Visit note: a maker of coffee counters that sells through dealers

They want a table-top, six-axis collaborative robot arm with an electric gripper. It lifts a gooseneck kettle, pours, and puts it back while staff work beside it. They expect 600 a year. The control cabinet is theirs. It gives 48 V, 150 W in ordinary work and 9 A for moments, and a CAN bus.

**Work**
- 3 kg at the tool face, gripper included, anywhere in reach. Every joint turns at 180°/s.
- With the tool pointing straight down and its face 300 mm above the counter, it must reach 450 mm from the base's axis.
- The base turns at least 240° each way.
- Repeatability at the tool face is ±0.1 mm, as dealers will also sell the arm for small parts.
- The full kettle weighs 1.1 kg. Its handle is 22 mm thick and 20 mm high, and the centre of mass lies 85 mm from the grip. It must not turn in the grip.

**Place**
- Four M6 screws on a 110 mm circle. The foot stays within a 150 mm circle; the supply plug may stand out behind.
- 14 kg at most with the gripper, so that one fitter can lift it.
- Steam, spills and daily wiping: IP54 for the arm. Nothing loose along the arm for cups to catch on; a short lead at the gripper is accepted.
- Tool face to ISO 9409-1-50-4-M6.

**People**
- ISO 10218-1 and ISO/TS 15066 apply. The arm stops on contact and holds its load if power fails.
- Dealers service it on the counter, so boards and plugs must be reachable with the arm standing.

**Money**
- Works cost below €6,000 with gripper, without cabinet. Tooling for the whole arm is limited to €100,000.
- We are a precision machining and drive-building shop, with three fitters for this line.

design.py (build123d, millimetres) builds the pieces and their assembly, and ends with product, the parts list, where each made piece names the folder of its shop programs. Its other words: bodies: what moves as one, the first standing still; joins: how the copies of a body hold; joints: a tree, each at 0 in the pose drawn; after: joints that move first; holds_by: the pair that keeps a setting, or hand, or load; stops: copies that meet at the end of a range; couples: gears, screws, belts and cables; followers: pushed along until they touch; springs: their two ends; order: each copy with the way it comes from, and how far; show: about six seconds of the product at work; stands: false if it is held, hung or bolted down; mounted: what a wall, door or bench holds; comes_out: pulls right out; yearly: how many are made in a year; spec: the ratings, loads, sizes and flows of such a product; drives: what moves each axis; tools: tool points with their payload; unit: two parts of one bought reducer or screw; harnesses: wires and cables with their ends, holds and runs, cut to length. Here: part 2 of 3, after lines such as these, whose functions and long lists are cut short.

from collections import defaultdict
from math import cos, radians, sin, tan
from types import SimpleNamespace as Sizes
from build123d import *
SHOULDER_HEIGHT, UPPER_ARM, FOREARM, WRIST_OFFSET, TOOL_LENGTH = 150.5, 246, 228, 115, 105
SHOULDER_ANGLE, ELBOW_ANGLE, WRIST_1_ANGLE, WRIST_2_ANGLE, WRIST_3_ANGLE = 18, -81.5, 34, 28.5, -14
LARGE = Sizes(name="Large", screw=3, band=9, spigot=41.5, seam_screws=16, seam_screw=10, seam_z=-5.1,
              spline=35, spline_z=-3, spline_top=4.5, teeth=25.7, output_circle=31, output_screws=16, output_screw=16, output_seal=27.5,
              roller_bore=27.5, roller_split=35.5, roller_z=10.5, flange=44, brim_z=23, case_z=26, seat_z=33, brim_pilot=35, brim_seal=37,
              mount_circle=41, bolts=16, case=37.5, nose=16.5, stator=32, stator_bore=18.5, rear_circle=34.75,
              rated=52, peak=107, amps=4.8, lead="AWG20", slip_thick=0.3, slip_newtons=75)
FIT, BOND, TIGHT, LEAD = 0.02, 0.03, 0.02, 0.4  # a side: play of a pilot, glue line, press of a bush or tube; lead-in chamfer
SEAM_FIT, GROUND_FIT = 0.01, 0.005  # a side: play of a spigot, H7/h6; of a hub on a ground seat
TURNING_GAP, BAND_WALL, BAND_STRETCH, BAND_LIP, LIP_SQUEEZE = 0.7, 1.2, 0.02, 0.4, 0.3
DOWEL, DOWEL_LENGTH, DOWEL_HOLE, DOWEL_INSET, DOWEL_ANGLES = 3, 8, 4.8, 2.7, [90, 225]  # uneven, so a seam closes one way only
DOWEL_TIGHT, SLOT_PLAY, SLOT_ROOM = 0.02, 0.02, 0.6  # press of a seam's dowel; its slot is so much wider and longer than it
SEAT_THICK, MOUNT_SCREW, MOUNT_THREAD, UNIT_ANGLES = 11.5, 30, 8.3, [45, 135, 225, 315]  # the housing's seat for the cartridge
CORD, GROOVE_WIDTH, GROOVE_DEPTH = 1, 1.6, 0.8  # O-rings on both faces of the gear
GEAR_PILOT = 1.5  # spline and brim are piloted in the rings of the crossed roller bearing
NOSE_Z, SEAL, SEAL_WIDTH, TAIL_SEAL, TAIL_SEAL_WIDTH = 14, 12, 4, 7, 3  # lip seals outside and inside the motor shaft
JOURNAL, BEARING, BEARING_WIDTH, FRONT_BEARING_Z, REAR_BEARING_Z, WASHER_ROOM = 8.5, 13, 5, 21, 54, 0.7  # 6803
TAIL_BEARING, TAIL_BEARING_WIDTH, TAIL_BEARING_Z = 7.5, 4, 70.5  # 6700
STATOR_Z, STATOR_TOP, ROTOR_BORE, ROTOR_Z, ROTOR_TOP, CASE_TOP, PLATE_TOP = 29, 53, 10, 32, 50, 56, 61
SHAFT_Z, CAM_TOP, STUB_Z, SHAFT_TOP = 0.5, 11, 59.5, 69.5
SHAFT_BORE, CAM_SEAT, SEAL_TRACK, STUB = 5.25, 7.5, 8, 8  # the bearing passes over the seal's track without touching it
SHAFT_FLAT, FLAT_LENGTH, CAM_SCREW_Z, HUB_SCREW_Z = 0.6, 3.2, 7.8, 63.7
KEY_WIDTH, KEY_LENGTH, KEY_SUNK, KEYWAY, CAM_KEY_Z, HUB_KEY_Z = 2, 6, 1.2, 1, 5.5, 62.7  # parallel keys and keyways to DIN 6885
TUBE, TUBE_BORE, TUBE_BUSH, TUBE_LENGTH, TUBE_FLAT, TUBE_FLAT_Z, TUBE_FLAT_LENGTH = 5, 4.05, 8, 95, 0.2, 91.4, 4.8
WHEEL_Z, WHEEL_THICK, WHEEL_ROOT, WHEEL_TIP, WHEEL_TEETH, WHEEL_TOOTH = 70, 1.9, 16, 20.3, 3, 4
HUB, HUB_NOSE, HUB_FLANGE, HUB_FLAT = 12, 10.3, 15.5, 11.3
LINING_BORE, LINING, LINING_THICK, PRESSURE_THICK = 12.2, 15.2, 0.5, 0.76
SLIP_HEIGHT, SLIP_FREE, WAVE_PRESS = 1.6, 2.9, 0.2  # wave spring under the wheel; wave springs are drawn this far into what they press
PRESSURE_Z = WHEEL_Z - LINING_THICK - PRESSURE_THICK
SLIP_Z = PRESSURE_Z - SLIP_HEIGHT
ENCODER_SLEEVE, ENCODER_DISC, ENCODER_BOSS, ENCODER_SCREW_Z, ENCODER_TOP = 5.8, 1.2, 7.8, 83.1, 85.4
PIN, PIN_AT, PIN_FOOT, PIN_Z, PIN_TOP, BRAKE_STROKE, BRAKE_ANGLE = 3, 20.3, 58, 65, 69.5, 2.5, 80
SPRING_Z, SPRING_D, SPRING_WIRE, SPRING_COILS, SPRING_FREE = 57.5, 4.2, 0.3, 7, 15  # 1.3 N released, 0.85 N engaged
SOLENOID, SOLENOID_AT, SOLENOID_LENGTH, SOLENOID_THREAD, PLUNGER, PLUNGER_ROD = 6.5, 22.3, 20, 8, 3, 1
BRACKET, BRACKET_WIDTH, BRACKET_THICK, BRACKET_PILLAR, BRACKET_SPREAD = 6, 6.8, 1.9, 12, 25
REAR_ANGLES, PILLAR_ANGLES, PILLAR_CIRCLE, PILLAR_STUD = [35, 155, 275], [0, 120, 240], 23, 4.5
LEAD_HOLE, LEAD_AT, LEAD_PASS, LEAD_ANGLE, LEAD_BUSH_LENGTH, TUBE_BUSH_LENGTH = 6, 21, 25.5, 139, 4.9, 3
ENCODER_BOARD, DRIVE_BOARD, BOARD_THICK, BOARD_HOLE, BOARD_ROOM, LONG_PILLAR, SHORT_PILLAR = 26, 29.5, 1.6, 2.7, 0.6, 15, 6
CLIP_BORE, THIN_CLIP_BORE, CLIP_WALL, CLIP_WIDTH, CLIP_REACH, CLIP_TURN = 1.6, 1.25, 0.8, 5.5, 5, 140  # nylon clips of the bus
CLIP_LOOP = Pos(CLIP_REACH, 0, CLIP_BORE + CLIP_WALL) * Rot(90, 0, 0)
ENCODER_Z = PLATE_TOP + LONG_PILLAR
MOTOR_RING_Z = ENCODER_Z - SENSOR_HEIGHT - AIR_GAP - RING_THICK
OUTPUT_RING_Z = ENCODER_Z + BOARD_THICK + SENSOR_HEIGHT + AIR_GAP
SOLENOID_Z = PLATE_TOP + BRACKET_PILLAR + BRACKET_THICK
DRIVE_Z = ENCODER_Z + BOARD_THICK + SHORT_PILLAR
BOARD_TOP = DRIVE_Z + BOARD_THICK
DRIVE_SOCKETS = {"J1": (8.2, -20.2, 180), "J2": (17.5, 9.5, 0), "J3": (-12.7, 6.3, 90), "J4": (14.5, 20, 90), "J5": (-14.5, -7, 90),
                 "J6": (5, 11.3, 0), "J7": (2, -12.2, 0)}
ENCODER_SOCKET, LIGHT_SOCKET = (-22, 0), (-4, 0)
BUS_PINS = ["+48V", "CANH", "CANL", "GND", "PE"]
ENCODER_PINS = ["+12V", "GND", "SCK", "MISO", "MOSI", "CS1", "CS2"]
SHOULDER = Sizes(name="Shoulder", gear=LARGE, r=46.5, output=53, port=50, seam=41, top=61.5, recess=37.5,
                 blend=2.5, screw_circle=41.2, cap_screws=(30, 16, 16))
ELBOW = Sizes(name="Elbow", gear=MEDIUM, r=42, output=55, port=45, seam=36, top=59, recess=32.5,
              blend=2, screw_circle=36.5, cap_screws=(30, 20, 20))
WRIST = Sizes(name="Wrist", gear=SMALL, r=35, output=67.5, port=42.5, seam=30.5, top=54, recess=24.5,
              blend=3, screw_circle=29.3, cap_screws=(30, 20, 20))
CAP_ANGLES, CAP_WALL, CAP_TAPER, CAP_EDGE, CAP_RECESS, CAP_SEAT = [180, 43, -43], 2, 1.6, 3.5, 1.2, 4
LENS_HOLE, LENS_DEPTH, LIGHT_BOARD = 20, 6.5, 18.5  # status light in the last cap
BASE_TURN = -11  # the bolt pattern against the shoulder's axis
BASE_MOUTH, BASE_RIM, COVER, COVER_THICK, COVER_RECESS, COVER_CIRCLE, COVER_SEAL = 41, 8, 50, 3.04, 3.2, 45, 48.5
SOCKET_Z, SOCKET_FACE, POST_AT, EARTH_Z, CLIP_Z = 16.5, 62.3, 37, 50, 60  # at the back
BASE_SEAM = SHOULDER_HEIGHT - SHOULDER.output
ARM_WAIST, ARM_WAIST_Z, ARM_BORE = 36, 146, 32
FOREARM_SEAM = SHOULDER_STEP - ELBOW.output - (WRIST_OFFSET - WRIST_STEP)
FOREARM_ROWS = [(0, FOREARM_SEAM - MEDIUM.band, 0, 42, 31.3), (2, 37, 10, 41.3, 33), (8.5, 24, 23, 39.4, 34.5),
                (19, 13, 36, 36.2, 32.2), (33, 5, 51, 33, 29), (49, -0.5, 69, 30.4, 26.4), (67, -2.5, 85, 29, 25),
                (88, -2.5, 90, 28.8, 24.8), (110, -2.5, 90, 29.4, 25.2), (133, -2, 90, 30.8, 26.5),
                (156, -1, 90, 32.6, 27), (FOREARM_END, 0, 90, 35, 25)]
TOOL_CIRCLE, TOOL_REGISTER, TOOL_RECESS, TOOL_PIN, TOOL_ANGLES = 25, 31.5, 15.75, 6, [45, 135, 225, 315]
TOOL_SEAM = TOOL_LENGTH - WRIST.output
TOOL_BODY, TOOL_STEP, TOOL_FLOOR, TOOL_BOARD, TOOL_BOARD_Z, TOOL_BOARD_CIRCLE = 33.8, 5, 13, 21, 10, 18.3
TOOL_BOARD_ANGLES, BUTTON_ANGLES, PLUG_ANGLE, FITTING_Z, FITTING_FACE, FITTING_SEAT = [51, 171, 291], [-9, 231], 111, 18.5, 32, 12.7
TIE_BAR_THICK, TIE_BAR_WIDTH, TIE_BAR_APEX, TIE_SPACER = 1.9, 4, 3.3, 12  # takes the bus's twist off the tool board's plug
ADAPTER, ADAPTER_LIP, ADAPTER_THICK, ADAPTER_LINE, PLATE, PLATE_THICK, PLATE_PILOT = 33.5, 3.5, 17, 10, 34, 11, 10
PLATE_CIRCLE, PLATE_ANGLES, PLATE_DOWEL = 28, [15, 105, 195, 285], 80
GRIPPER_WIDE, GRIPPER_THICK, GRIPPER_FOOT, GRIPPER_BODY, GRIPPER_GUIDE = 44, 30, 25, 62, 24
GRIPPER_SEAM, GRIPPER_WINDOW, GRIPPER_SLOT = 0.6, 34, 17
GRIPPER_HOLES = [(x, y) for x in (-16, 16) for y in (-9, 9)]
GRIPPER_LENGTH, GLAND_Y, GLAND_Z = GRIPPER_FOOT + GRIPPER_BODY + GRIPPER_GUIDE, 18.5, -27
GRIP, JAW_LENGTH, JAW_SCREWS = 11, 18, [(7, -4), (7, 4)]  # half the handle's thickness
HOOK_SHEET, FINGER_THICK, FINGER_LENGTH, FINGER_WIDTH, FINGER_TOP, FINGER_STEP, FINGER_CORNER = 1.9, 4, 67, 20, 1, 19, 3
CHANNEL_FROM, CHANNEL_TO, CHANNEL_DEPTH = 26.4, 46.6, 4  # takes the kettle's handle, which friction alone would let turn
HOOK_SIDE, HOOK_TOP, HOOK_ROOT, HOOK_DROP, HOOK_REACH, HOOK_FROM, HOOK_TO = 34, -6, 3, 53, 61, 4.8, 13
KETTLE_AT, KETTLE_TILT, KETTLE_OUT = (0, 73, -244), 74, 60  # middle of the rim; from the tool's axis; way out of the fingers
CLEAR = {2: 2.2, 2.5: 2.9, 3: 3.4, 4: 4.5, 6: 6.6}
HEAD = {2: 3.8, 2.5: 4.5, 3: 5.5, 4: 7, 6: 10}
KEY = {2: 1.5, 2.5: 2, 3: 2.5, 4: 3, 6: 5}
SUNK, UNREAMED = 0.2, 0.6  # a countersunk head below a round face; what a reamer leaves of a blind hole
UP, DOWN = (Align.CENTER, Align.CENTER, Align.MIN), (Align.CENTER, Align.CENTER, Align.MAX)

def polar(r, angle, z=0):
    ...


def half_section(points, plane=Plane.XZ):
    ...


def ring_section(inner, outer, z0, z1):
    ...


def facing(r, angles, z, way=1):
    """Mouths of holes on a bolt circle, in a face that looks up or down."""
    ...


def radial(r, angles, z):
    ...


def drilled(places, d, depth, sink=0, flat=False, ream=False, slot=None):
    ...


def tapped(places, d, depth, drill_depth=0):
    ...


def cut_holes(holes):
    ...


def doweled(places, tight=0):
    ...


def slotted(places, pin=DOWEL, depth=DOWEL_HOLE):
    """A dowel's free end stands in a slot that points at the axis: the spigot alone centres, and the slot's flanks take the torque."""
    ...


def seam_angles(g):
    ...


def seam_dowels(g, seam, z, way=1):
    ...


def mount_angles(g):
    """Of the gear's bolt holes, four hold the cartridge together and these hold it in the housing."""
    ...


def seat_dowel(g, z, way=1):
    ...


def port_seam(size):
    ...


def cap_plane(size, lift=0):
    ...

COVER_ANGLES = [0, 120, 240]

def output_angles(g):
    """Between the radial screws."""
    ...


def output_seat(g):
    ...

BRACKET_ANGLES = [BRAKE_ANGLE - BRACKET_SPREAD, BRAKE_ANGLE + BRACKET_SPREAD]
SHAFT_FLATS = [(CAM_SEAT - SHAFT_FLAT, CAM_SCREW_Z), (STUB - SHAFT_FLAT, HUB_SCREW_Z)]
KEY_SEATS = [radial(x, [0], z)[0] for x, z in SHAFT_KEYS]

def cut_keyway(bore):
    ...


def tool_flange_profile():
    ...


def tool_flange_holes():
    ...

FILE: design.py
def make_tool_flange():
    with BuildPart() as part:
        revolve(half_section(tool_flange_profile()), Axis.Z)
        with Locations(*radial(FITTING_FACE, [PLUG_ANGLE, *BUTTON_ANGLES], FITTING_Z)):  # spot faces
            Cylinder(FITTING_SEAT / 2, 3, align=UP, mode=Mode.SUBTRACT)
        cut_holes(tool_flange_holes())
    return part.part


TIE_BAR_ANGLE = sum(TOOL_BOARD_ANGLES[1:]) / 2


def make_tie_bar():
    """Stands on two of the tool board's screws and passes beside the axis, where the bus is tied to it."""
    apex = Vector(polar(TIE_BAR_APEX, TIE_BAR_ANGLE))
    feet = [Vector(polar(TOOL_BOARD_CIRCLE, angle)) for angle in TOOL_BOARD_ANGLES[1:]]
    with BuildPart() as part:
        with BuildSketch():
            for foot in feet:
                SlotCenterPoint((apex + foot) / 2, foot, TIE_BAR_WIDTH)
            with Locations(*feet):
                Circle(CLEAR[2] / 2 + 2)
                Circle(CLEAR[2] / 2, mode=Mode.SUBTRACT)
        extrude(amount=TIE_BAR_THICK)
    return part.part


def adapter_profile():
    """Takes the register of ISO 9409-1-50-4-M6."""
    return [(PLATE_PILOT, -ADAPTER_THICK, LEAD), (ADAPTER, -ADAPTER_THICK, 0.5), (ADAPTER, ADAPTER_LIP, 0.5),
            (TOOL_REGISTER, ADAPTER_LIP, LEAD), (TOOL_REGISTER, 0), (PLATE_PILOT, 0, LEAD)]


def adapter_holes():
    mouths = facing(TOOL_CIRCLE, TOOL_ANGLES, -ADAPTER_THICK, -1)
    return [drilled(mouths, 11, ADAPTER_THICK - 9, flat=True), drilled(mouths, CLEAR[6], ADAPTER_THICK + 0.5),
            tapped(facing(PLATE_CIRCLE, PLATE_ANGLES, -ADAPTER_THICK, -1), 4, 8),
            doweled(facing(PLATE_CIRCLE, [PLATE_DOWEL], -ADAPTER_THICK, -1), DOWEL_TIGHT), slotted(facing(TOOL_CIRCLE, [0], 0), TOOL_PIN, 7),
            drilled(radial(ADAPTER, range(6, 360, 36), -2.5), 3, 2)]  # for a pin spanner


def make_gripper_adapter():
    with BuildPart() as part:
        revolve(half_section(adapter_profile()), Axis.Z)
        revolve(ring_section(ADAPTER - 0.5, ADAPTER + 1, -ADAPTER_LINE, 0.6 - ADAPTER_LINE), Axis.Z, mode=Mode.SUBTRACT)
        cut_holes(adapter_holes())
    return part.part


def gripper_plate_profile():
    return [(0, 0), (PLATE, 0, 0.5), (PLATE, PLATE_THICK, 0.5), (PLATE_PILOT - FIT, PLATE_THICK),
            (PLATE_PILOT - FIT, PLATE_THICK + 2, LEAD), (0, PLATE_THICK + 2)]


def gripper_plate_holes():
    below, above = facing(PLATE_CIRCLE, PLATE_ANGLES, 0, -1), [Pos(x, y, PLATE_THICK) for x, y in GRIPPER_HOLES]
    return [drilled(below, 8, 5, flat=True), drilled(below, CLEAR[4], PLATE_THICK + 0.5),
            drilled(above, 6, 4, flat=True), drilled(above, CLEAR[3], PLATE_THICK + 0.5),
            slotted(facing(PLATE_CIRCLE, [PLATE_DOWEL], PLATE_THICK))]


def make_gripper_plate():
    with BuildPart() as part:
        revolve(half_section(gripper_plate_profile()), Axis.Z)
        cut_holes(gripper_plate_holes())
    return part.part


def finger_holes():
    return [drilled([Pos(x, y, HOOK_SHEET + FINGER_THICK) for x, y in JAW_SCREWS], CLEAR[3], FINGER_THICK + 0.5)]


def make_finger():
    """x runs down from the gripper; z = 0 is the jaw's face and the floor of the channel."""
    with BuildPart() as part:
        with BuildSketch(Plane.XY.offset(-CHANNEL_DEPTH)):
            with Locations(((FINGER_TOP + FINGER_LENGTH) / 2, 0)):
                RectangleRounded(FINGER_LENGTH - FINGER_TOP, FINGER_WIDTH, FINGER_CORNER)
        extrude(amount=CHANNEL_DEPTH + HOOK_SHEET + FINGER_THICK)
        for x0, x1, floor in ((0, FINGER_STEP, HOOK_SHEET), (CHANNEL_FROM, CHANNEL_TO, 0)):  # seat on the hook's plate, and channel
            with Locations(((x0 + x1) / 2, 0, floor)):
                Box(x1 - x0, FINGER_WIDTH, 10, align=DOWN, mode=Mode.SUBTRACT)
        cut_holes(finger_holes())
    return part.part


def hook_plate():
    """The flat of a hook up to the first bend: x runs down from the gripper, the hook's arm toward -y."""
    edge, bend = -FINGER_WIDTH / 2, 2 * HOOK_SHEET - HOOK_SIDE
    with BuildSketch() as sketch:
        with Locations(((FINGER_TOP + JAW_LENGTH) / 2, 0)):
            RectangleRounded(JAW_LENGTH - FINGER_TOP, FINGER_WIDTH, FINGER_CORNER)
        Polygon((FINGER_TOP, edge + 3), (FINGER_TOP, edge - 6), (HOOK_TOP, edge - 12), (HOOK_TOP, bend), (HOOK_ROOT, bend),
                (HOOK_ROOT, edge - 12), (HOOK_ROOT + 5, edge - 7), (HOOK_ROOT + 5, edge + 3), align=None)
        with Locations(*JAW_SCREWS):
            Circle(CLEAR[3] / 2, mode=Mode.SUBTRACT)
    return sketch.sketch


def hook(mirrored):
    t, bend, plate = HOOK_SHEET, 2 * HOOK_SHEET - HOOK_SIDE, hook_plate()
    with BuildPart() as part:
        extrude(plate, amount=t, dir=(0, 0, 1))
        with BuildSketch(Plane.YZ.offset(HOOK_TOP)):  # first bend, outward
            with BuildLine():
                RadiusArc((bend, 0), (-HOOK_SIDE, 2 * t), 2 * t)
                Polyline((-HOOK_SIDE, 2 * t), (-HOOK_SIDE, HOOK_FROM), (t - HOOK_SIDE, HOOK_FROM), (t - HOOK_SIDE, 2 * t))
                RadiusArc((t - HOOK_SIDE, 2 * t), (bend, t), -t)
                Line((bend, t), (bend, 0))
            make_face()
        extrude(amount=HOOK_ROOT - HOOK_TOP, dir=(1, 0, 0))
        with BuildSketch(Plane.XY.offset(HOOK_FROM)):  # the hook's leg and toe
            with BuildLine():
                Polyline((HOOK_DROP - 2 * t, -HOOK_SIDE), (HOOK_TOP, -HOOK_SIDE), (HOOK_TOP, t - HOOK_SIDE), (HOOK_DROP - 2 * t, t - HOOK_SIDE))
                RadiusArc((HOOK_DROP - 2 * t, t - HOOK_SIDE), (HOOK_DROP, -HOOK_SIDE - t), 2 * t)
                Polyline((HOOK_DROP, -HOOK_SIDE - t), (HOOK_DROP, -HOOK_REACH), (HOOK_DROP - t, -HOOK_REACH), (HOOK_DROP - t, -HOOK_SIDE - t))
                RadiusArc((HOOK_DROP - t, -HOOK_SIDE - t), (HOOK_DROP - 2 * t, -HOOK_SIDE), -t)
            make_face()
        extrude(amount=HOOK_TO - HOOK_FROM, dir=(0, 0, 1))
        if mirrored:
            mirror(about=Plane.XZ, mode=Mode.REPLACE)
    return part.part


def make_front_hook():
    return hook(mirrored=False)


def make_rear_hook():
    return hook(mirrored=True)


# ================================================================ bought pieces
def make_ring(inner, outer, z0, z1, edge=0.3):
    """Stators, rotors, encoder rings, linings, spacers and retaining rings, by their outside."""
    with BuildPart() as part:
        revolve(half_section([(inner, z0, edge), (outer, z0, edge), (outer, z1, edge), (inner, z1, edge)]), Axis.Z)
    return part.part


def ball_row(bore, outer):
    return bore + 0.32 * (outer - bore)


def make_bearing_inner_ring(bore, outer, width):
    with BuildPart() as part:
        revolve(ring_section(bore, ball_row(bore, outer), 0, width), Axis.Z)
        with Locations((0, 0, width / 2)):  # the row of balls
            Torus(ball_row(bore, outer), 0.5)
    return part.part


def make_bearing_outer_ring(bore, outer, width):
    row = ball_row(bore, outer)
    with BuildPart() as part:
        revolve(half_section([(row + 0.03, 0), (outer, 0, 0.3), (outer, width, 0.3), (row + 0.03, width)]), Axis.Z)
        with Locations((0, 0, width / 2)):  # raceway
            Torus(row, 0.53, mode=Mode.SUBTRACT)
    return part.part


def make_circular_spline(g):
    pilot, top = g.roller_bore - GROUND_FIT, g.spline_top + GEAR_PILOT
    with BuildPart() as part:
        revolve(half_section([(g.teeth, g.spline_z), (g.spline - FIT, g.spline_z, LEAD), (g.spline - FIT, g.spline_top),
                              (pilot, g.spline_top), (pilot, top, 0.3), (g.teeth, top)]), Axis.Z)
        cut_holes([drilled(facing(g.output_circle, output_angles(g), g.spline_top), CLEAR[g.screw], 8)])
    return part.part


def make_flexspline(g):
    r, z, pilot, low = g.teeth - 0.1, g.spline_z + 0.6, g.roller_split + GEAR_PILOT - GROUND_FIT, g.brim_z - GEAR_PILOT + 0.2
    with BuildPart() as part:
        revolve(half_section([(r - 0.6, z), (r, z), (r, g.brim_z), (g.roller_split + 0.3, g.brim_z), (g.roller_split + 0.3, low),
                              (pilot, low, 0.3), (pilot, g.brim_z), (g.flange - FIT, g.brim_z), (g.flange - FIT, g.case_z),
                              (g.brim_pilot, g.case_z, LEAD), (g.brim_pilot, g.brim_z + 0.5), (r - 0.6, g.brim_z + 0.5)]), Axis.Z)
        cut_holes([drilled(facing(g.mount_circle, mount_angles(g) + UNIT_ANGLES, g.case_z), CLEAR[g.screw], 4)])
    return part.part


def wave_generator_holes():
    return [tapped(radial(HUB, [180], CAM_SCREW_Z), 3, 5)]


def make_wave_generator(g):
    r, z = g.teeth - 0.8, g.spline_z + 0.8
    with BuildPart() as part:
        revolve(half_section([(CAM_SEAT, SHAFT_Z), (r - 5, SHAFT_Z), (r - 5, z), (r, z), (r, g.spline_top, LEAD), (HUB, g.spline_top),
                              (HUB, CAM_TOP), (CAM_SEAT, CAM_TOP, 0.1)]), Axis.Z)
        cut_keyway(CAM_SEAT)
        cut_holes(wave_generator_holes())
    return part.part


def roller_inner_holes(g):
    return [tapped(facing(g.output_circle, output_angles(g), g.spline_top, -1), g.screw, 7.5)]


def roller_section(g, play=0):
    z = (g.roller_z + g.brim_z) / 2
    return half_section([(g.roller_split - 1, z - 3 - play), (g.roller_split + 2 + play, z), (g.roller_split - 1, z + 3 + play)])


def make_roller_inner_ring(g):
    with BuildPart() as part:
        revolve(ring_section(g.roller_bore, g.roller_split - 0.03, g.spline_top, g.brim_z - 0.6), Axis.Z)
        revolve(roller_section(g), Axis.Z)  # the rollers
        cut_holes(roller_inner_holes(g))
    return part.part


def make_roller_outer_ring(g):
    with BuildPart() as part:
        revolve(ring_section(g.roller_split, g.flange - FIT, g.roller_z, g.brim_z), Axis.Z)
        revolve(roller_section(g, 0.04), Axis.Z, mode=Mode.SUBTRACT)  # raceway
        with Locations((0, 0, g.brim_z)):
            Cylinder(g.roller_split + GEAR_PILOT, GEAR_PILOT, align=DOWN, mode=Mode.SUBTRACT)
        cut_holes([drilled(facing(g.mount_circle, mount_angles(g) + UNIT_ANGLES, g.brim_z), CLEAR[g.screw], 14)])
    return part.part


def make_shaft_seal(shaft, bore, width):
    """As sold: over size in its bore, under size on the shaft. The lip looks down, to the grease."""
    r, lip, rim = bore + 0.1, shaft - 0.2, (bore - shaft) / 4
    with BuildPart() as part:
        revolve(half_section([(r, 0), (r, width, LEAD), (shaft + rim, width), (lip, 1.5), (lip, 0.7), (shaft + rim, 0.7),
                              (shaft + 1.8 * rim, width - 1), (bore - rim, width - 1), (bore - rim, 0)]), Axis.Z)
    return part.part


def make_key():
    with BuildPart() as part:
        with BuildSketch():
            SlotOverall(KEY_LENGTH, KEY_WIDTH)
        extrude(amount=KEY_WIDTH)
    return part.part


def make_o_ring(r):
    with BuildPart() as part:
        Torus(r, CORD / 2)
    return part.part


CORE_Z, CORE_TOP, BUTTON_Z = 4, 16, 21  # the plunger, pulled in, over the solenoid's seat


def make_solenoid():
    rod, core, nose = PLUNGER_ROD + 0.03, PLUNGER + 0.03, SOLENOID_THREAD / 2
    with BuildPart() as part:
        revolve(half_section([(rod, -BRACKET_THICK), (nose, -BRACKET_THICK, 0.3), (nose, 0), (SOLENOID, 0, 0.3),
                              (SOLENOID, SOLENOID_LENGTH, 0.3), (rod, SOLENOID_LENGTH), (rod, CORE_TOP + BRAKE_STROKE),
                              (core, CORE_TOP + BRAKE_STROKE), (core, CORE_Z), (rod, CORE_Z)]), Axis.Z)
    return part.part


def make_plunger():
    """With the cap off, a finger on its button frees the brake without power."""
    tip = PIN_TOP - SOLENOID_Z
    with BuildPart() as part:
        revolve(half_section([(0, tip), (PLUNGER_ROD, tip, 0.2), (PLUNGER_ROD, CORE_Z), (PLUNGER, CORE_Z), (PLUNGER, CORE_TOP),
                              (PLUNGER_ROD, CORE_TOP), (PLUNGER_ROD, BUTTON_Z), (2.5, BUTTON_Z), (2.5, BUTTON_Z + 1.2, 0.3),
                              (0, BUTTON_Z + 1.2)]), Axis.Z)
    return part.part


def make_wave_spring(inner, outer, thick, gap):
    """Four waves, standing on z = 0."""
    rise = (gap + WAVE_PRESS - thick) / 2
    with BuildPart() as wave:
        for angle in range(0, 91, 9):
            middle = polar((inner + outer) / 2, angle, thick / 2 + rise * (1 - cos(radians(4 * angle))))
            with BuildSketch(Plane(middle, x_dir=polar(1, angle), z_dir=polar(1, angle - 90))):
                Rectangle(outer - inner, thick)
        loft()
    with BuildPart() as part:
        with PolarLocations(0, 4):
            add(wave.part)
    return part.part


def make_cable_bush(hole, length):
    """Nylon bush with a round lip, in the mouth of a hole at z = 0."""
    r = hole / 2
    with BuildPart() as part:
        with BuildSketch(Plane.XZ) as section:
            Polygon((r - 0.6, -length), (r - BOND, -length), (r - BOND, 0), (r + 0.8, 0), (r + 0.8, 1), (r - 0.6, 1), align=None)
            fillet(section.vertices().group_by(Axis.Y)[-1].sort_by(Axis.X)[0], 1)
        revolve(axis=Axis.Z)
    return part.part


def pillar_holes(length):
    return [tapped([Pos(0, 0, length)], 2.5, min(length - 1.7, 6))]


def make_pillar(length):
    with BuildPart() as part:
        with BuildSketch():
            RegularPolygon(2, 6, major_radius=False, rotation=30)
        extrude(amount=length)
        Cylinder(1.25, PILLAR_STUD, align=DOWN)
        cut_holes(pillar_holes(length))
    return part.part


def make_cable_clip(bore):
    with BuildPart() as part:
        with BuildSketch():
            Circle(CLIP_WIDTH / 2)
            Rectangle(CLIP_REACH, CLIP_WIDTH, align=(Align.MIN, Align.CENTER))
            Circle(BOARD_HOLE / 2, mode=Mode.SUBTRACT)
        extrude(amount=CLIP_WALL)
        with Locations(CLIP_LOOP):
            Cylinder(CLIP_BORE + CLIP_WALL - 0.1, CLIP_WIDTH)
            Cylinder(bore, CLIP_WIDTH, mode=Mode.SUBTRACT)
    return part.part


def make_cap_screw(d, length):
    with BuildPart() as part:
        revolve(half_section([(0, -length), (d / 2, -length, 0.12 * d), (d / 2, 0), (HEAD[d] / 2, 0), (HEAD[d] / 2, d, 0.1 * d), (0, d)]), Axis.Z)
        with BuildSketch(Plane.XY.offset(d)):
            RegularPolygon(KEY[d] / 2, 6, major_radius=False)
        extrude(amount=-0.55 * d, mode=Mode.SUBTRACT)
    return part.part


def make_sunk_screw(d, length):
    with BuildPart() as part:
        revolve(half_section([(0, -length), (d / 2, -length, 0.1 * d), (d / 2, -0.62 * d), (1.12 * d, 0), (0, 0)]), Axis.Z)
        with BuildSketch():
            RegularPolygon((KEY[d] - 0.5) / 2, 6, major_radius=False)
        extrude(amount=-0.44 * d, mode=Mode.SUBTRACT)
    return part.part


def make_set_screw(d, length):
    with BuildPart() as part:
        revolve(half_section([(0, -length), (d / 2, -length, 0.35), (d / 2, 0), (0, 0)]), Axis.Z)
        with BuildSketch():
            RegularPolygon(d / 4, 6, major_radius=False)
        extrude(amount=-0.4 * length, mode=Mode.SUBTRACT)
    return part.part


def make_dowel(d, length):
    with BuildPart() as part:
        Cylinder(d / 2, length, align=UP)
        chamfer(part.edges().filter_by(GeomType.CIRCLE), min(d / 10, 0.5))
    return part.part


def make_base_socket():
    """M12 power connector to IEC 61076-2-111, on an M16 x 1.5 panel thread."""
    with BuildPart() as part:
        with BuildSketch():
            RegularPolygon(9, 6, major_radius=False)
        extrude(amount=5)
        Cylinder(8, 7, align=DOWN)
        revolve(ring_section(4.8, 6, 5, 16), Axis.Z)
        with Locations(*facing(3, range(0, 360, 72), 5), (0, 0, 5)):
            Cylinder(0.5, 8, align=UP)
    return part.part


def make_tool_socket():
    """M8 connector to IEC 61076-2-104."""
    with BuildPart() as part:
        revolve(half_section([(0, -4.5), (4, -4.5), (4, 0), (5, 0), (5, 2.5), (4, 2.5), (4, 8), (0, 8)]), Axis.Z)
    return part.part


PLUG_ELBOW, PLUG_LENGTH, PLUG_SWING = 15, 22, 60  # the angled plug of the gripper's lead


def make_plug_nut():
    with BuildPart() as part:
        revolve(half_section([(4, 2.5), (5, 2.5, 0.4), (5, 10, 0.4), (0, 10), (0, 9), (4, 9)]), Axis.Z)
    return part.part


PLUG_TAIL = Pos(0, 0, PLUG_ELBOW) * Rot(0, -PLUG_SWING, 0)


def make_plug():
    with BuildPart() as part:
        with Locations((0, 0, 10)):
            Cylinder(4.2, 9, align=UP)
        fillet(part.edges().sort_by(Axis.Z)[-1], 1.5)
        with Locations(PLUG_TAIL):
            Cone(3.9, 2.8, PLUG_LENGTH, align=UP)
        for z in range(PLUG_LENGTH - 8, PLUG_LENGTH, 2):  # ribs of the bend relief
            revolve(PLUG_TAIL * ring_section(2.5, 4, z, z + 0.8), PLUG_TAIL.z_axis, mode=Mode.SUBTRACT)
    return part.part


def make_button():
    with BuildPart() as part:
        revolve(half_section([(0, -5), (4, -5), (4, 0), (5.8, 0), (5.8, 1.5, 0.5), (3.6, 1.5), (3.6, 2.4, 0.5), (0, 2.4)]), Axis.Z)
    return part.part


def gripper_foot_holes():
    return [tapped([Pos(x, y) for x, y in GRIPPER_HOLES], 3, 7)]


def cut_gripper_seams(y, z, length):
    """Parting lines of the shells, on both narrow faces."""
    with Locations(*[(side * GRIPPER_WIDE / 2, y, z) for side in (-1, 1)]):
        Box(2 * GRIPPER_SEAM, GRIPPER_SEAM, length, align=UP, mode=Mode.SUBTRACT)


def make_gripper_foot():
    with BuildPart() as part:
        Box(GRIPPER_WIDE, GRIPPER_THICK, GRIPPER_FOOT, align=DOWN)
        chamfer(part.edges().filter_by(Axis.Z), 1)
        cut_gripper_seams(-6, -GRIPPER_FOOT, GRIPPER_FOOT)
        cut_holes(gripper_foot_holes())
    return part.part


def make_gripper_body():
    with BuildPart() as part:
        with Locations((0, 0, -GRIPPER_FOOT)):
            Box(GRIPPER_WIDE, GRIPPER_THICK, GRIPPER_BODY, align=DOWN)
        chamfer(part.edges().filter_by(Axis.Z), 1)
        with Locations((GRIPPER_WIDE / 2, 0, -GRIPPER_FOOT - 17)):  # recess of the rating plate
            Box(0.6, 16, 26, mode=Mode.SUBTRACT)
    return part.part


GLAND = Pos(-14, GLAND_Y, GLAND_Z) * Rot(-155, 0, 0)


def make_gripper_gland():
    with BuildPart() as part:
        with BuildSketch(Plane.XZ.offset(-GRIPPER_THICK / 2)):
            with Locations((GLAND.position.X, GLAND_Z - 2)):
                Circle(3.8)
        extrude(amount=-7)
        with Locations(GLAND):
            Cylinder(2.8, 10, align=UP)
    return part.part


GRIPPER_COVERS = radial(GRIPPER_THICK / 2 - 1.2, [90, 270], GRIPPER_SLOT / 2 - GRIPPER_LENGTH)


def make_gripper_guide():
    with BuildPart() as part:
        with Locations((0, 0, -GRIPPER_LENGTH)):
            Box(GRIPPER_WIDE, GRIPPER_THICK, GRIPPER_GUIDE, align=UP)
            chamfer(part.edges().filter_by(Axis.Z), 1)
            Box(GRIPPER_WIDE - 3, 22, GRIPPER_SLOT, align=UP, mode=Mode.SUBTRACT)
        with Locations((0, 0, 9 - GRIPPER_LENGTH)):  # roller tracks
            Box(GRIPPER_WIDE - 3, 25, 4, mode=Mode.SUBTRACT)
        with Locations(*[(0, y, GRIPPER_SLOT - GRIPPER_LENGTH) for y in (-5.5, 5.5)]):  # these end the stroke
            Box(30, 4, 4, mode=Mode.SUBTRACT)
        cut_gripper_seams(3, -GRIPPER_LENGTH, GRIPPER_GUIDE)
        with Locations(*GRIPPER_COVERS):  # windows for the covers of the tracks, and over each the sockets of two screws
            Box(GRIPPER_SLOT, GRIPPER_WINDOW, 2, align=UP, mode=Mode.SUBTRACT)
            with Locations((12, -8), (12, 8)):
                Cylinder(1, 2, align=UP, mode=Mode.SUBTRACT)
    return part.part


def make_gripper_cover():
    with BuildPart() as part:
        Box(GRIPPER_SLOT, GRIPPER_WINDOW - 0.2, 0.5, align=UP)
    return part.part


FINGER_SEAT = Plane((GRIP, 0, 0), x_dir=(0, 0, -1), z_dir=(1, 0, 0)).location


def jaw_holes():
    return [tapped([FINGER_SEAT * Pos(p) for p in JAW_SCREWS], 3, 6)]


def make_gripper_jaw():
    """z = 0 at the end of the guide; the two racks slide side by side."""
    with BuildPart() as part:
        with Locations((-1, 5.7, 0)):
            Box(30, 10.5, GRIPPER_SLOT - 0.05, align=UP)
        with Locations((-1, 11, 9)):
            Box(30, 2.9, 3.9)
        with Locations((-1, 5.5, GRIPPER_SLOT)):
            Box(20, 3.9, 3.9)
        with Locations((GRIP - 3, 0, -0.3)):
            Box(6, 16, JAW_LENGTH, align=DOWN)
        with Locations((GRIP - 3, 4.5, 0)):
            Box(6, 7, 1)
        cut_holes(jaw_holes())
    return part.part


KETTLE = Pos(KETTLE_AT) * Rot(-KETTLE_TILT, 0, 0)
FERRULE = Pos(0, 35, -199) * Rot(-155, 0, 0)
SPUR, SPUR_END = Pos(0, 41, -161) * Rot(-42, 0, 0), 9.5  # thumb rest of the handle


def make_kettle():
    """In the tool's coordinates, as it hangs in the fingers."""
    with BuildPart() as part:
        with BuildSketch(Plane(KETTLE * Rot(90, 0, 0))):
            with BuildLine():
                Polyline((34, -14), (37, 0), (35, 0), (32, -8), (0, -8), (0, -124), (48, -124))
                RadiusArc((48, -124), (54, -116), -6.5)
                ThreePointArc((54, -116), (42.5, -64), (34, -14))
            make_face()
        revolve(axis=KETTLE.z_axis)
        with BuildLine(Plane.YZ) as neck:  # gooseneck spout
            Spline((-14, -315), (-5, -343), (13, -353), (43, -349), (71, -343), (91, -349), (107, -352))
        with BuildSketch(Plane(neck.line @ 0, z_dir=neck.line % 0)):
            Circle(3.5)
        sweep(path=neck.line)
        with Locations(FERRULE * Pos(0, 0, 14)):  # stem of the handle
            Cylinder(4, 14, align=UP)
    return part.part


def make_kettle_handle():
    with BuildPart() as part:
        with BuildSketch(Plane.YZ) as outline:
            Polygon((-48, -165.5), (-48, -182), (-13, -185.5), (27, -185.5), (27, -165.5), align=None)
            fillet(outline.vertices(), 6)
        extrude(amount=GRIP, both=True)
        fillet(part.faces().filter_by(Axis.X).edges(), 2.5)
        with Locations((0, 26.5, -177.5)):
            Sphere(12.6)
        with Locations(SPUR):
            Cone(12.4, SPUR_END, 21, align=DOWN)
        with Locations(FERRULE):
            Cone(12.2, 8, 21, align=DOWN)
    return part.part


def make_kettle_handle_cap():
    with BuildPart() as part:
        revolve(half_section([(0, 0), (SPUR_END, 0), (SPUR_END, 1.8, 0.6), (0, 1.8)]), Axis.Z)
    return part.part


def make_kettle_ferrule():
    with BuildPart() as part:
        Cylinder(7.5, 14, align=UP)
        revolve(ring_section(7, 8, 9, 9.8), Axis.Z, mode=Mode.SUBTRACT)
    return part.part


def make_kettle_gauge():
    with BuildPart() as part:
        revolve(half_section([(0, -8), (8, -8), (8, 1), (18, 3), (18, 9, 1), (0, 9)]), Axis.Z)
    return part.part


# ================================================================ frames of the links
def into_port(seam, size):
    """The frame of a housing whose side port lies on that seam."""
    return seam * port_seam(size).inverse()


BASE = Rot(0, 0, BASE_TURN)
J1 = Pos(0, 0, SHOULDER_HEIGHT)
J2 = J1 * port_seam(SHOULDER) * Pos(0, 0, SHOULDER.output) * Rot(0, 0, SHOULDER_ANGLE)
J3 = J2 * Pos(UPPER_ARM, 0, 0) * Rot(0, 0, 180)
ARM = J2 * Plane((0, 0, 0), x_dir=(0, 0, 1), z_dir=(1, 0, 0)).location
FORE = J2 * Pos(UPPER_ARM, 0, -ELBOW.output - FOREARM_SEAM) * Rot(0, 0, ELBOW_ANGLE)
J4 = FORE * Pos(FOREARM, 0, 0) * Rot(0, 180, 0)
J5 = into_port(J4 * Pos(0, 0, -WRIST.output) * Rot(0, 0, WRIST_1_ANGLE), WRIST)
J6 = into_port(J5 * Pos(0, 0, -WRIST.output) * Rot(0, 0, WRIST_2_ANGLE - 90), WRIST)
TOOL = J6 * Pos(0, 0, -TOOL_LENGTH) * Rot(0, 0, WRIST_3_ANGLE)
GRIPPER = TOOL * Pos(0, 0, -ADAPTER_THICK - PLATE_THICK)


def axis(name, size, frame, seam, on, moves, housing_moves, limit, pose):
    """seam: the frame of the collar that takes this joint's output flange."""
    return Sizes(name=name, size=size, gear=size.gear, frame=frame, at=frame * Pos(0, 0, -size.output), seam=seam, on=on, moves=moves,
                 case=moves if housing_moves else on, output=on if housing_moves else moves,
                 ratio=-101 if housing_moves else 101, range=[-limit - pose, limit - pose])


AXES = [axis("J1", SHOULDER, J1, BASE * Pos(0, 0, BASE_SEAM), "base", "turret", True, 270, 0),
        axis("J2", SHOULDER, J2, J1 * port_seam(SHOULDER), "turret", "upper arm", True, 175, SHOULDER_ANGLE),
        axis("J3", ELBOW, J3, FORE * Pos(0, 0, FOREARM_SEAM), "upper arm", "forearm", False, 175, ELBOW_ANGLE),
        axis("J4", WRIST, J4, J5 * port_seam(WRIST), "forearm", "wrist", False, 175, WRIST_1_ANGLE),
        axis("J5", WRIST, J5, J6 * port_seam(WRIST), "wrist", "hand", False, 270, WRIST_2_ANGLE),
        axis("J6", WRIST, J6, TOOL * Pos(0, 0, TOOL_SEAM), "hand", "tool", False, 270, WRIST_3_ANGLE)]

# ================================================================ where each copy lies, what holds it, and when it goes in
places, bodies = defaultdict(list), defaultdict(list)
joins, order = [], []


def point(frame, *p):
    return [round(v, 3) for v in (frame * Pos(*p)).position]


def way(frame, *d):
    return [round(v, 6) for v in (frame * Pos(*d)).position - frame.position]


def put(piece, at, body):
    places[piece].append(at)
    bodies[body].append(f"{piece}-{len(places[piece])}")
    return bodies[body][-1]


def step(copies, frame, travel):
    """Copies come in along the frame's z: from above, or with a negative travel from below."""
    return {"put": [copies] if isinstance(copies, str) else copies, "from": way(frame, 0, 0, 1 if travel > 0 else -1), "travel": abs(travel)}


def screws(piece, seats, body, travel=40):
    """All that clamp metal go in with thread locker."""
    return step([put(piece, at, body) for at in seats], seats[0], travel)


def group(name, steps, frame, travel):
    return [{"group": name, "steps": steps}, step("@" + name, frame, travel)]


def set_dowels(mouths, into, body):
    """Dowels pressed half way into a copy."""
    pins = [put("Joint dowel", at * Pos(0, 0, -DOWEL_LENGTH / 2), body) for at in mouths]
    joins.extend([pin, into, "press"] for pin in pins)
    return step(pins, mouths[0], 35)


def pin_seam(size, seam, collar, body):
    return set_dowels(seam_dowels(size.gear, seam, -size.gear.band), collar, body)


def close_seam(size, seam, body):
    """Radial screws through a collar into the spigot, and the band over them."""
    g = size.gear
    steps = [screws(f"Sunk screw M{g.screw}x{g.seam_screw}", [seam * at], body, 15)
             for at in radial(size.r - BAND_WALL - SUNK, seam_angles(g), g.seam_z)]
    # The band is a closed ring that waits on the link and is stretched into its groove
    return steps + [{"put": [put(f"{size.name} band", seam, body)], "in_place": "opened"}]

def build_joint(j):
    """One joint, built aside: motor, gear and brake as a cartridge, then housing, output and boards."""
    g, c, n, rotor, lined = j.gear, j.at, j.name, f"{j.name} rotor", f"{j.name} wheel"
    level = lambda z: c * Pos(0, 0, z)
    sized = lambda piece, body, at=c: put(f"{g.name} {piece}", at, body)
    circle = lambda r, angles, z, side=1, frame=c: [frame * at for at in facing(r, angles, z, side)]
    bearing = lambda name, z, inner, outer: [put(f"{name} inner ring", level(z), inner), put(f"{name} outer ring", level(z), outer)]
    cam_screw, hub_screw = (screws("Set screw", [c * radial(x + 5, [180], z)[0]], rotor, 12) for x, z in SHAFT_FLATS)
    cam_key, hub_key = (step(put("Key", c * seat, rotor), c * seat, 10) for seat in KEY_SEATS)
    j.pin_at, j.solenoid_at = circle(PIN_AT, [BRAKE_ANGLE], 0)[0], circle(SOLENOID_AT, [BRAKE_ANGLE], SOLENOID_Z)[0]

    j.housing = put(f"{j.size.name} housing", j.frame, j.case)
    case, j.stator, plate = (sized(p, j.case) for p in ("motor case", "stator", "rear plate"))
    shaft, j.rotor, j.cam = put("Motor shaft", c, rotor), sized("rotor", rotor), sized("wave generator", rotor)
    seal, tail_seal = put("Shaft seal", level(NOSE_Z), j.case), put("Tail seal", level(SHAFT_TOP - TAIL_SEAL_WIDTH), rotor)
    front, rear = (bearing("Motor bearing", z, rotor, j.case) for z in (FRONT_BEARING_Z, REAR_BEARING_Z))
    tail = bearing("Tail bearing", TAIL_BEARING_Z, j.output, rotor)
    j.flexspline, outer = sized("flexspline", j.case), sized("roller outer ring", j.case)
    inner, spline, flange = (sized(p, j.output, j.seam) for p in ("roller inner ring", "circular spline", "output flange"))
    j.meshes = j.flexspline if j.case == j.moves else spline
    tube, output_hub = put("Cable tube", level(-g.band), j.output), put("Encoder hub", c, j.output)
    output_ring = put("Output encoder ring", level(OUTPUT_RING_Z), j.output)
    hub, motor_ring = put("Brake hub", c, rotor), put("Motor encoder ring", level(MOTOR_RING_Z), rotor)
    wheel = put("Brake wheel", level(WHEEL_Z) * Rot(0, 0, BRAKE_ANGLE + 180 / WHEEL_TEETH), lined)
    linings = [put("Brake lining", level(z), lined) for z in (WHEEL_Z - LINING_THICK, WHEEL_Z + WHEEL_THICK)]
    washer, slip_spring = put("Pressure washer", level(PRESSURE_Z), rotor), sized("slip spring", rotor, level(SLIP_Z))
    j.clutch = [washer, linings[0]]
    lead_bush = put("Lead bush", c * Pos(polar(LEAD_AT, LEAD_ANGLE, PLATE_TOP)), j.case)
    front_bush, rear_bush = (put("Tube bush", at, j.output) for at in (level(-g.band) * Rot(180, 0, 0), level(TUBE_LENGTH - g.band)))
    j.solenoid, j.plunger = put("Solenoid", j.solenoid_at, j.case), put("Plunger", j.solenoid_at, f"{n} brake")
    bracket = put("Solenoid bracket", j.solenoid_at * Pos(0, 0, -BRACKET_THICK), j.case)
    guide, j.pin = put("Pin guide", j.pin_at, j.case), put("Brake pin", j.pin_at, f"{n} pin")
    j.spring = put("Brake spring", j.pin_at * Pos(0, 0, SPRING_Z), j.case)
    pillars = lambda name, angles, z: step([put(f"{name} pillar", at, j.case) for at in circle(PILLAR_CIRCLE, angles, z)], c, 40)
    j.encoder, j.drive = put("Encoder board", level(ENCODER_Z), j.case), put("Drive board", level(DRIVE_Z), j.case)
    j.port_clip_at, board_seat, post = circle(PILLAR_CIRCLE, PILLAR_ANGLES, BOARD_TOP)
    j.tube_clip_at = post * Pos(0, 0, LONG_PILLAR) * Rot(0, 0, CLIP_TURN)
    joins.extend([a, b, "glue"] for a, b in [(j.stator, case), (j.rotor, shaft), (output_ring, output_hub), (motor_ring, hub),
                                             (linings[0], wheel), (linings[1], wheel), (front[1], case), (tail[1], hub),
                                             (lead_bush, plate), (front_bush, tube), (rear_bush, tube)])
    joins.extend([a, b, "press"] for a, b in [(front[0], shaft), (rear[0], shaft), (seal, case), (tail_seal, shaft), (guide, plate), (tube, flange)])

    cartridge = [
        {"put": [case]}, step(j.stator, c, 35), step(seal, c, -10), set_dowels([c * seat_dowel(g, g.seat_z)[0]], case, j.case),
        *group(f"{n} rotor", [{"put": [shaft]}, step(j.rotor, c, 45), step(front, c, -30), step(rear, c, 20), step(tail_seal, c, 10),
                              hub_key], c, 65),
        step(put("Wave washer", level(REAR_BEARING_Z + BEARING_WIDTH), j.case), c, 15),
        *group(f"{n} rear plate", [{"put": [plate]}, step(guide, c, 10), step(lead_bush, c, 10)], c, 20),
        screws("Screw M2.5x10", circle(g.rear_circle, REAR_ANGLES, PLATE_TOP), j.case),
        cam_key, step(j.cam, c, -15), cam_screw,
        step(sized("brim O ring", j.case, level(g.case_z + GROOVE_DEPTH / 2)), c, -30),
        step([j.flexspline, outer, inner, spline], c, -35),
        screws(f"Screw M{g.screw}x20", circle(g.mount_circle, UNIT_ANGLES, g.roller_z, -1), j.case),
        step(j.spring, c, 20), step(j.pin, c, 20),
        *group(f"{n} brake hub", [
            {"put": [hub]}, step(tail, c, 10), step(motor_ring, c, 10),
            *group(f"{n} brake wheel", [{"put": [wheel]}, step(linings[0], c, -10), step(linings[1], c, 10)], c, -15),
            step(washer, c, -15), step(slip_spring, c, -15), {"put": [put("Retaining ring", c, rotor)], "in_place": "wound"}], c, 20),
        hub_screw, pillars("Long", PILLAR_ANGLES, PLATE_TOP), pillars("Bracket", BRACKET_ANGLES, PLATE_TOP)]
    return [
        {"put": [j.housing]}, pin_seam(j.size, j.frame * port_seam(j.size), j.housing, j.case), *group(f"{n} cartridge", cartridge, c, -85),
        screws(f"Screw M{g.screw}x{MOUNT_SCREW}", circle(g.mount_circle, mount_angles(g), g.roller_z, -1), j.case),
        *group(f"{n} output", [{"put": [flange]}, step(tube, c, 10), step(front_bush, c, -10), step(rear_bush, c, 10),
                               step(sized("output O ring", j.output, j.seam * Pos(0, 0, g.spline_z - GROOVE_DEPTH / 2)), c, 95)], c, -95),
        screws(f"Screw M{g.screw}x{g.output_screw}", circle(g.output_circle, output_angles(g), output_seat(g), -1, j.seam), j.output),
        *group(f"{n} solenoid", [{"put": [bracket]}, step([j.solenoid, j.plunger], c, 10)], c, 45),
        screws("Sunk screw M2.5x6", circle(PILLAR_CIRCLE, BRACKET_ANGLES, SOLENOID_Z), j.case),
        step(j.encoder, c, 40), *group(f"{n} output encoder", [{"put": [output_hub]}, step(output_ring, c, -10)], c, 45),
        # The output is turned so that the driver reaches this screw through the side port
        screws("Encoder screw", [c * radial(ENCODER_BOSS, [0], ENCODER_SCREW_Z)[0]], j.output, 50),
        pillars("Short", PILLAR_ANGLES, ENCODER_Z + BOARD_THICK), step(j.drive, c, 40),
        screws("Screw M2.5x5", [board_seat], j.case), pillars("Long", PILLAR_ANGLES[2:], BOARD_TOP)]


def close_clip(piece, at, body, travel=40):
    """A clip is shut round the wires once they lie."""
    clip = put(piece, at, body)
    order.extend([step(clip, at, travel), screws("Screw M2.5x5", [at * Pos(0, 0, CLIP_WALL)], body, travel)])
    return clip


def fit_joint(j, frame, travel):
    order.extend(group(j.name, build_joint(j), frame, travel))


A1, A2, A3, A4, A5, A6 = AXES
SOCKET, EARTH = BASE * radial(SOCKET_FACE, [90], SOCKET_Z)[0], BASE * facing(POST_AT, [90], EARTH_Z, -1)[0]
BASE_CLIP = BASE * facing(POST_AT, [180], CLIP_Z, -1)[0] * Rot(0, 0, 180)
order += [{"put": [put("Base", BASE, "base")]}, step(put("Base socket", SOCKET, "base"), SOCKET, 20), pin_seam(SHOULDER, A1.seam, "Base-1", "base")]
fit_joint(A1, J1, 20)
order += [*close_seam(SHOULDER, A1.seam, "base"), screws("Screw M4x8", [EARTH * Pos(0, 0, 0.8)], "base", 70)]
base_clip = close_clip("Cable clip", BASE_CLIP, "base", 70)
fit_joint(A2, J2, 20)
order += close_seam(SHOULDER, A2.seam, "turret")
order += [step(put("Upper arm", ARM, "upper arm"), ARM, 20), *close_seam(SHOULDER, J2 * port_seam(SHOULDER), "upper arm")]
fit_joint(A3, ARM, 20)
order += close_seam(ELBOW, J3 * port_seam(ELBOW), "upper arm")
order += [*group("forearm", [{"put": [put("Forearm", FORE, "forearm")]}, pin_seam(ELBOW, A3.seam, "Forearm-1", "forearm")], FORE, -20),
          *close_seam(ELBOW, A3.seam, "forearm")]
for joint in (A4, A5, A6):
    fit_joint(joint, joint.frame * port_seam(WRIST), -20)
    order += close_seam(WRIST, joint.frame * port_seam(WRIST), joint.case)

PLUG, *BUTTONS = (TOOL * at for at in radial(FITTING_FACE, [PLUG_ANGLE, *BUTTON_ANGLES], FITTING_Z))
TOOL_BOARD_SEAT, *TIE_FEET = (TOOL * at for at in facing(TOOL_BOARD_CIRCLE, TOOL_BOARD_ANGLES, TOOL_BOARD_Z + BOARD_THICK))
TIE_BAR = TOOL * Pos(0, 0, TOOL_BOARD_Z + BOARD_THICK + TIE_SPACER)
order += group("tool flange", [
    {"put": [put("Tool flange", TOOL, "tool")]}, pin_seam(WRIST, A6.seam, "Tool flange-1", "tool"),
    step(put("Tool board", TOOL * Pos(0, 0, TOOL_BOARD_Z), "tool"), TOOL, 35), screws("Screw M2x6", [TOOL_BOARD_SEAT], "tool"),
    step(put("Tool socket", PLUG, "tool"), PLUG, 15), *[step(put("Teach button", at, "tool"), at, 15) for at in BUTTONS],
    step([put("Spacer", at, "tool") for at in TIE_FEET], TOOL, 35), step(put("Tie bar", TIE_BAR, "tool"), TOOL, 35),
    screws("Screw M2x20", [at * Pos(0, 0, TIE_SPACER + TIE_BAR_THICK) for at in TIE_FEET], "tool")], TOOL, -20)
order += close_seam(WRIST, A6.seam, "tool")

LENS = J6 * Pos(0, 0, WRIST.top - CAP_RECESS)
for joint in AXES:
    size, frame = joint.size, joint.frame
    joint.port_clip = close_clip("Cable clip", joint.port_clip_at, joint.case)
    joint.tube_clip = close_clip("Thin cable clip" if joint is A6 else "Cable clip", joint.tube_clip_at, joint.case)
    order.append(step(put(f"{size.name} gasket", frame * cap_plane(size).location, joint.case), frame, 30))
    if joint is A6:
        order += group("light cap", [{"put": [put("Light cap", frame, "hand")]}, step(put("Light lens", LENS, "hand"), frame, 15),
                                     step(put("Light board", LENS * Pos(0, 0, -LENS_DEPTH), "hand"), frame, -30)], frame, 40)
        joins += [["Light lens-1", "Light cap-1", "glue"], ["Light board-1", "Light lens-1", "glue"]]
    else:
        order.append(step(put(f"{size.name} cap", frame, joint.case), frame, 40))
    seats = facing(size.screw_circle, CAP_ANGLES, size.top - CAP_SEAT)
    order.append(step([put(f"Screw M2.5x{length}", frame * at, joint.case) for at, length in zip(seats, size.cap_screws)], frame, 40))

order += [step(put("Base O ring", BASE * Pos(0, 0, COVER_RECESS + GROOVE_DEPTH / 2), "base"), BASE, -10),
          step(put("Base cover", BASE * Pos(0, 0, COVER_RECESS - COVER_THICK), "base"), BASE, -10),
          screws("Sunk screw M3x8", [BASE * at for at in facing(COVER_CIRCLE, COVER_ANGLES, COVER_RECESS - COVER_THICK, -1)], "base"),
          step(put("Dowel", TOOL * Pos(TOOL_CIRCLE, 0, -6), "tool"), TOOL, -15), step(put("Gripper adapter", TOOL, "tool"), TOOL, -15),
          screws("Screw M6x16", [TOOL * at for at in facing(TOOL_CIRCLE, TOOL_ANGLES, -9, -1)], "tool"),
          set_dowels([TOOL * facing(PLATE_CIRCLE, [PLATE_DOWEL], -ADAPTER_THICK, -1)[0]], "Gripper adapter-1", "tool")]
JAWS = [GRIPPER * Pos(0, 0, -GRIPPER_LENGTH) * Rot(0, 0, turn) for turn in (0, 180)]
gripper_steps = [
    {"put": [*(put(f"Gripper {p}", GRIPPER, "tool") for p in ("foot", "body", "guide", "gland")),
             *(put("Gripper cover", GRIPPER * at, "tool") for at in GRIPPER_COVERS),
             put("Gripper jaw", JAWS[0], "front jaw"), put("Gripper jaw", JAWS[1], "rear jaw")]},
    step(put("Gripper plate", GRIPPER, "tool"), TOOL, 10),
    screws("Screw M3x12", [GRIPPER * Pos(x, y, PLATE_THICK - 4) for x, y in GRIPPER_HOLES], "tool")]
for jaw, side in zip(JAWS, ("Front", "Rear")):
    seat, body = jaw * FINGER_SEAT, f"{side.lower()} jaw"
    gripper_steps += [step(put(f"{side} hook", seat, body), seat, 20), step(put("Finger", seat, body), seat, 20),
                      screws("Screw M3x10", [seat * Pos(x, y, HOOK_SHEET + FINGER_THICK) for x, y in JAW_SCREWS], body, 20)]
order += [*group("gripper", gripper_steps, TOOL, -15),
          screws("Screw M4x12", [GRIPPER * at for at in facing(PLATE_CIRCLE, PLATE_ANGLES, 5, -1)], "tool", 18),
          step([put("Plug nut", PLUG, "tool"), put("Plug", PLUG, "tool")], PLUG, 15),
          step([put("Kettle", TOOL, "kettle"), put("Kettle handle", TOOL, "kettle"), put("Kettle ferrule", TOOL * FERRULE, "kettle"),
                put("Kettle handle cap", TOOL * SPUR, "kettle"), put("Kettle gauge", TOOL * KETTLE, "kettle")], TOOL * Rot(-90, 0, 0), KETTLE_OUT)]

# ================================================================ wiring
# Supply: 48 V from the cabinet at the base socket, 3 A in ordinary work and 9 A for moments; its 5 A time-lag fuse, the
# precharge resistor and the resistor for braking energy are in the cabinet. It runs in AWG20 with the CAN pair and the earth from
# drive board to drive board; the thinner lead to the tool board leaves the last one on J7, behind a 1 A fuse. The stop button is
# on the cabinet's hand unit: the drives slow the arm, the 48 V is cut, the springs put the brake pins in, and the gripper's own
# brake keeps its grip. If power fails at speed, the pins catch the wheels, which slip until the motors stand.
# Each drive board makes 12 V, 0.3 A (gate drivers, encoders on J5, status light on J6) and 3.3 V. It feeds its solenoid on J4 (48 V,
# 0.67 A for 50 ms, then chopped to 0.12 A) and its motor on J3 (large 4.8 A, 9 A peak; medium 3.5 A, 8 A; small 1.6 A, 4.5 A), whose
# heat it limits by the measured current. The tool board makes 24 V, 0.5 A for the gripper on J2, and reads the buttons on J3 and J4.
LOOP_Z, PORT_TAIL, TUBE_TAIL, BRAKE_LEAD = BOARD_TOP + 22.5, 45, 35, 30
THREADED = {"fitted_in_place": True}  # this housing goes on once its wires are through the cable tube
ALIKE = {"keyed": "both bus sockets are wired alike"}


def bus_wires(amps, power="AWG20", nets=BUS_PINS):
    """Loose fine-stranded wires, which bear the twist in the tubes. The yellow and blue CAN wires are a twisted pair, listed as
    two single wires"""
    kinds = [(power, "red"), ("AWG26", "yellow"), ("AWG26", "blue"), (power, "black"), (power, "green-yellow")]
    return [[net, f"a.{k}", f"b.{k}", f"{gauge} PTFE flex {colour}", amps if k in (1, 4) else 0.05]
            for k, (net, (gauge, colour)) in enumerate(zip(nets, kinds), 1)]


def plug_on(board, ref, **more):
    return {"board": board, "ref": ref, **more}


def clipped(clip, at):
    return {"by": clip, "after": clip, "at": point(at * CLIP_LOOP, 0, 0, 0), "along": way(at * CLIP_LOOP, 0, 0, 1)}


def socket_to_tube_clip(j, ref="J1"):
    x, y, _ = DRIVE_SOCKETS[ref]
    return [point(j.at, x - 4, y - 2, LOOP_Z), point(j.tube_clip_at, CLIP_REACH + 3, -8, 4)]


def down_the_tube(j):
    """From the clip over the drive board to the mouth of the output flange."""
    return [point(j.tube_clip_at, CLIP_REACH + 1, 10, 2), point(j.at, 0, 0, BOARD_TOP + 7), point(j.at, 0, 0, BOARD_TOP - 3), point(j.at, 0, 0, -2.5)]


def port_to_clip(j):
    return [point(j.at, j.size.port - 4, -5, 70), point(j.port_clip_at, CLIP_REACH + 7, -12, -4)]


def clip_to_socket(j):
    x, y, _ = DRIVE_SOCKETS["J2"]
    return [point(j.port_clip_at, CLIP_REACH - 2, 10, 8), point(j.at, x + 6, y, LOOP_Z)]


def bus_section(name, start, lead, j, amps, after, holds):
    """One link of the daisy chain, which comes in by the side port of j."""
    return {"name": name, "after": after, "ends": {"a": {**start, **ALIKE}, "b": plug_on(j.drive, "J2", **ALIKE)},
            "holds": {"clip": clipped(j.port_clip, j.port_clip_at), **holds},
            "runs": [*lead[:-1], [*lead[-1], *port_to_clip(j), "clip"], ["clip", PORT_TAIL, *clip_to_socket(j), "b"]],
            "wires": bus_wires(amps)}


def into_joint(j, to, length, amps, between=()):
    return bus_section(f"Bus {j.name} to {to.name}", plug_on(j.drive, "J1", **THREADED),
                       [["a", TUBE_TAIL, *socket_to_tube_clip(j), "tube clip"], ["tube clip", length, *down_the_tube(j), *between]], to, amps,
                       "@" + max(j.name, to.name), {"tube clip": clipped(j.tube_clip, j.tube_clip_at)})


def joint_harnesses(j):
    c, g, up = j.at, j.gear, way(j.at, 0, 0, 1)
    (mx, my, _), (bx, by, _), (ex, ey, _) = (DRIVE_SOCKETS[ref] for ref in ("J3", "J4", "J5"))
    nx, ny, _ = point(Rot(0, 0, LEAD_ANGLE), LEAD_PASS, 0.9 if g is LARGE else 1.1, 0)
    wires = lambda rows: [[net, f"a.{k}", f"b.{k}", kind, amps] for k, (net, kind, amps) in enumerate(rows, 1)]
    return [
        # The motor's own leads are kept off the brake wheel by a dab of silicone in the encoder board's notch
        {"name": f"{j.name} motor", "after": j.drive,
         "ends": {"a": {"on": j.stator, "by": "lead", "at": point(c, *polar(min(LEAD_AT, g.stator - 0.8), LEAD_ANGLE, STATOR_TOP)), "out": up,
                        "pitch": 1.4, "row": way(c, *polar(1, LEAD_ANGLE + 90))},
                  "b": plug_on(j.drive, "J3", fitted_in_place=True)},
         "holds": {"dab": {"by": "glue", "on": j.encoder, "at": point(c, nx, ny, ENCODER_Z + BOARD_THICK / 2), "along": up, "after": j.encoder}},
         "runs": [{"via": ["a", 25, point(c, *polar(LEAD_PASS - 0.5, LEAD_ANGLE, PLATE_TOP + 6)), point(c, nx, ny, WHEEL_Z + 1), "dab"],
                   "cover": "shrink"},
                  ["dab", 42, point(c, nx, ny, BOARD_TOP + 2), point(c, (mx + nx) / 2, (my + ny) / 2, LOOP_Z), "b"]],
         "wires": wires((net, f"{g.lead} PTFE {colour}", g.amps) for net, colour in zip("UVW", ("red", "white", "black")))},
        # The solenoid is screwed home, and its leads reach the socket from whichever side they end on
        {"name": f"{j.name} brake", "after": j.drive,
         "ends": {"a": {"on": j.solenoid, "by": "lead", "at": point(j.solenoid_at, 0, 1.5 - SOLENOID, SOLENOID_LENGTH), "out": up, "pitch": 1.2,
                        "row": way(j.solenoid_at, 1, 0, 0)},
                  "b": plug_on(j.drive, "J4")},
         "runs": [["a", BRAKE_LEAD, point(c, bx - 2, by, SOLENOID_Z + SOLENOID_LENGTH + 9), "b"]],
         "wires": wires([("+48V", "AWG28 PTFE red", 0.12), ("BRAKE", "AWG28 PTFE black", 0.12)])},
        {"name": f"{j.name} encoders", "after": j.drive, "ends": {"a": plug_on(j.encoder, "J1"), "b": plug_on(j.drive, "J5")},
         "runs": [["a", 28, point(c, (ENCODER_SOCKET[0] + ex) / 2, ey / 2, BOARD_TOP + 12), "b"]],
         "wires": wires((net, f"AWG30 PTFE {colour}", 0.1)
                        for net, colour in zip(ENCODER_PINS, ("red", "black", "yellow", "green", "blue", "white", "grey")))}]


harnesses = [
    *[h for j in AXES for h in joint_harnesses(j)],
    {"name": "Bus base to J1", "after": "@J1",
     "ends": {"a": {"on": "Base socket-1", "by": "lead", "at": point(SOCKET, 0, 0, -7), "out": way(SOCKET, 0, 0, -1), "pitch": 1.8,
                    "row": way(SOCKET, 0, 1, 0)},
              "b": plug_on(A1.drive, "J1", **THREADED, **ALIKE),
              "earth": {"on": "Base-1", "by": "ring M4", "at": point(EARTH, 0, 0, 0), "out": way(BASE, 0.6, -0.8, 0), "row": [0, 0, -1]}},
     "holds": {"clip": clipped(base_clip, BASE_CLIP), "tube clip": clipped(A1.tube_clip, A1.tube_clip_at)},
     "runs": [["a", 85, point(BASE, -20, 25, 40), "clip"],
              ["clip", 210, point(BASE, -18, -18, 56), point(BASE, -2, -4, 72), *down_the_tube(A1)[::-1], "tube clip"],
              ["tube clip", TUBE_TAIL, *socket_to_tube_clip(A1)[::-1], "b"], ["a", 85, point(BASE, 22, 18, 30), "earth"]],
     "wires": [*bus_wires(3.2), ["PE", "a.5", "earth.1", "AWG20 PTFE green-yellow"]]},
    into_joint(A2, A1, 190, 2.6),
    bus_section("Bus J2 to J3", plug_on(A2.drive, "J2"),
                [["a", PORT_TAIL, *clip_to_socket(A2)[::-1], "first clip"],
                 ["first clip", 140, *port_to_clip(A2)[::-1], "tape", 100]], A3, 1.8, "@J3",
                {"first clip": clipped(A2.port_clip, A2.port_clip_at),
                 "tape": {"by": "tape", "on": "Upper arm-1", "at": point(ARM, ARM_BORE - 1.6, 0, ARM_WAIST_Z), "along": way(ARM, 0, 0, 1),
                          "after": "Upper arm-1"}}),
    into_joint(A3, A4, 390, 1.3, [point(FORE, x, 0, z) for x, z, *_ in FOREARM_ROWS[2:-1:3]]),
    into_joint(A4, A5, 170, 1), into_joint(A5, A6, 170, 0.7),
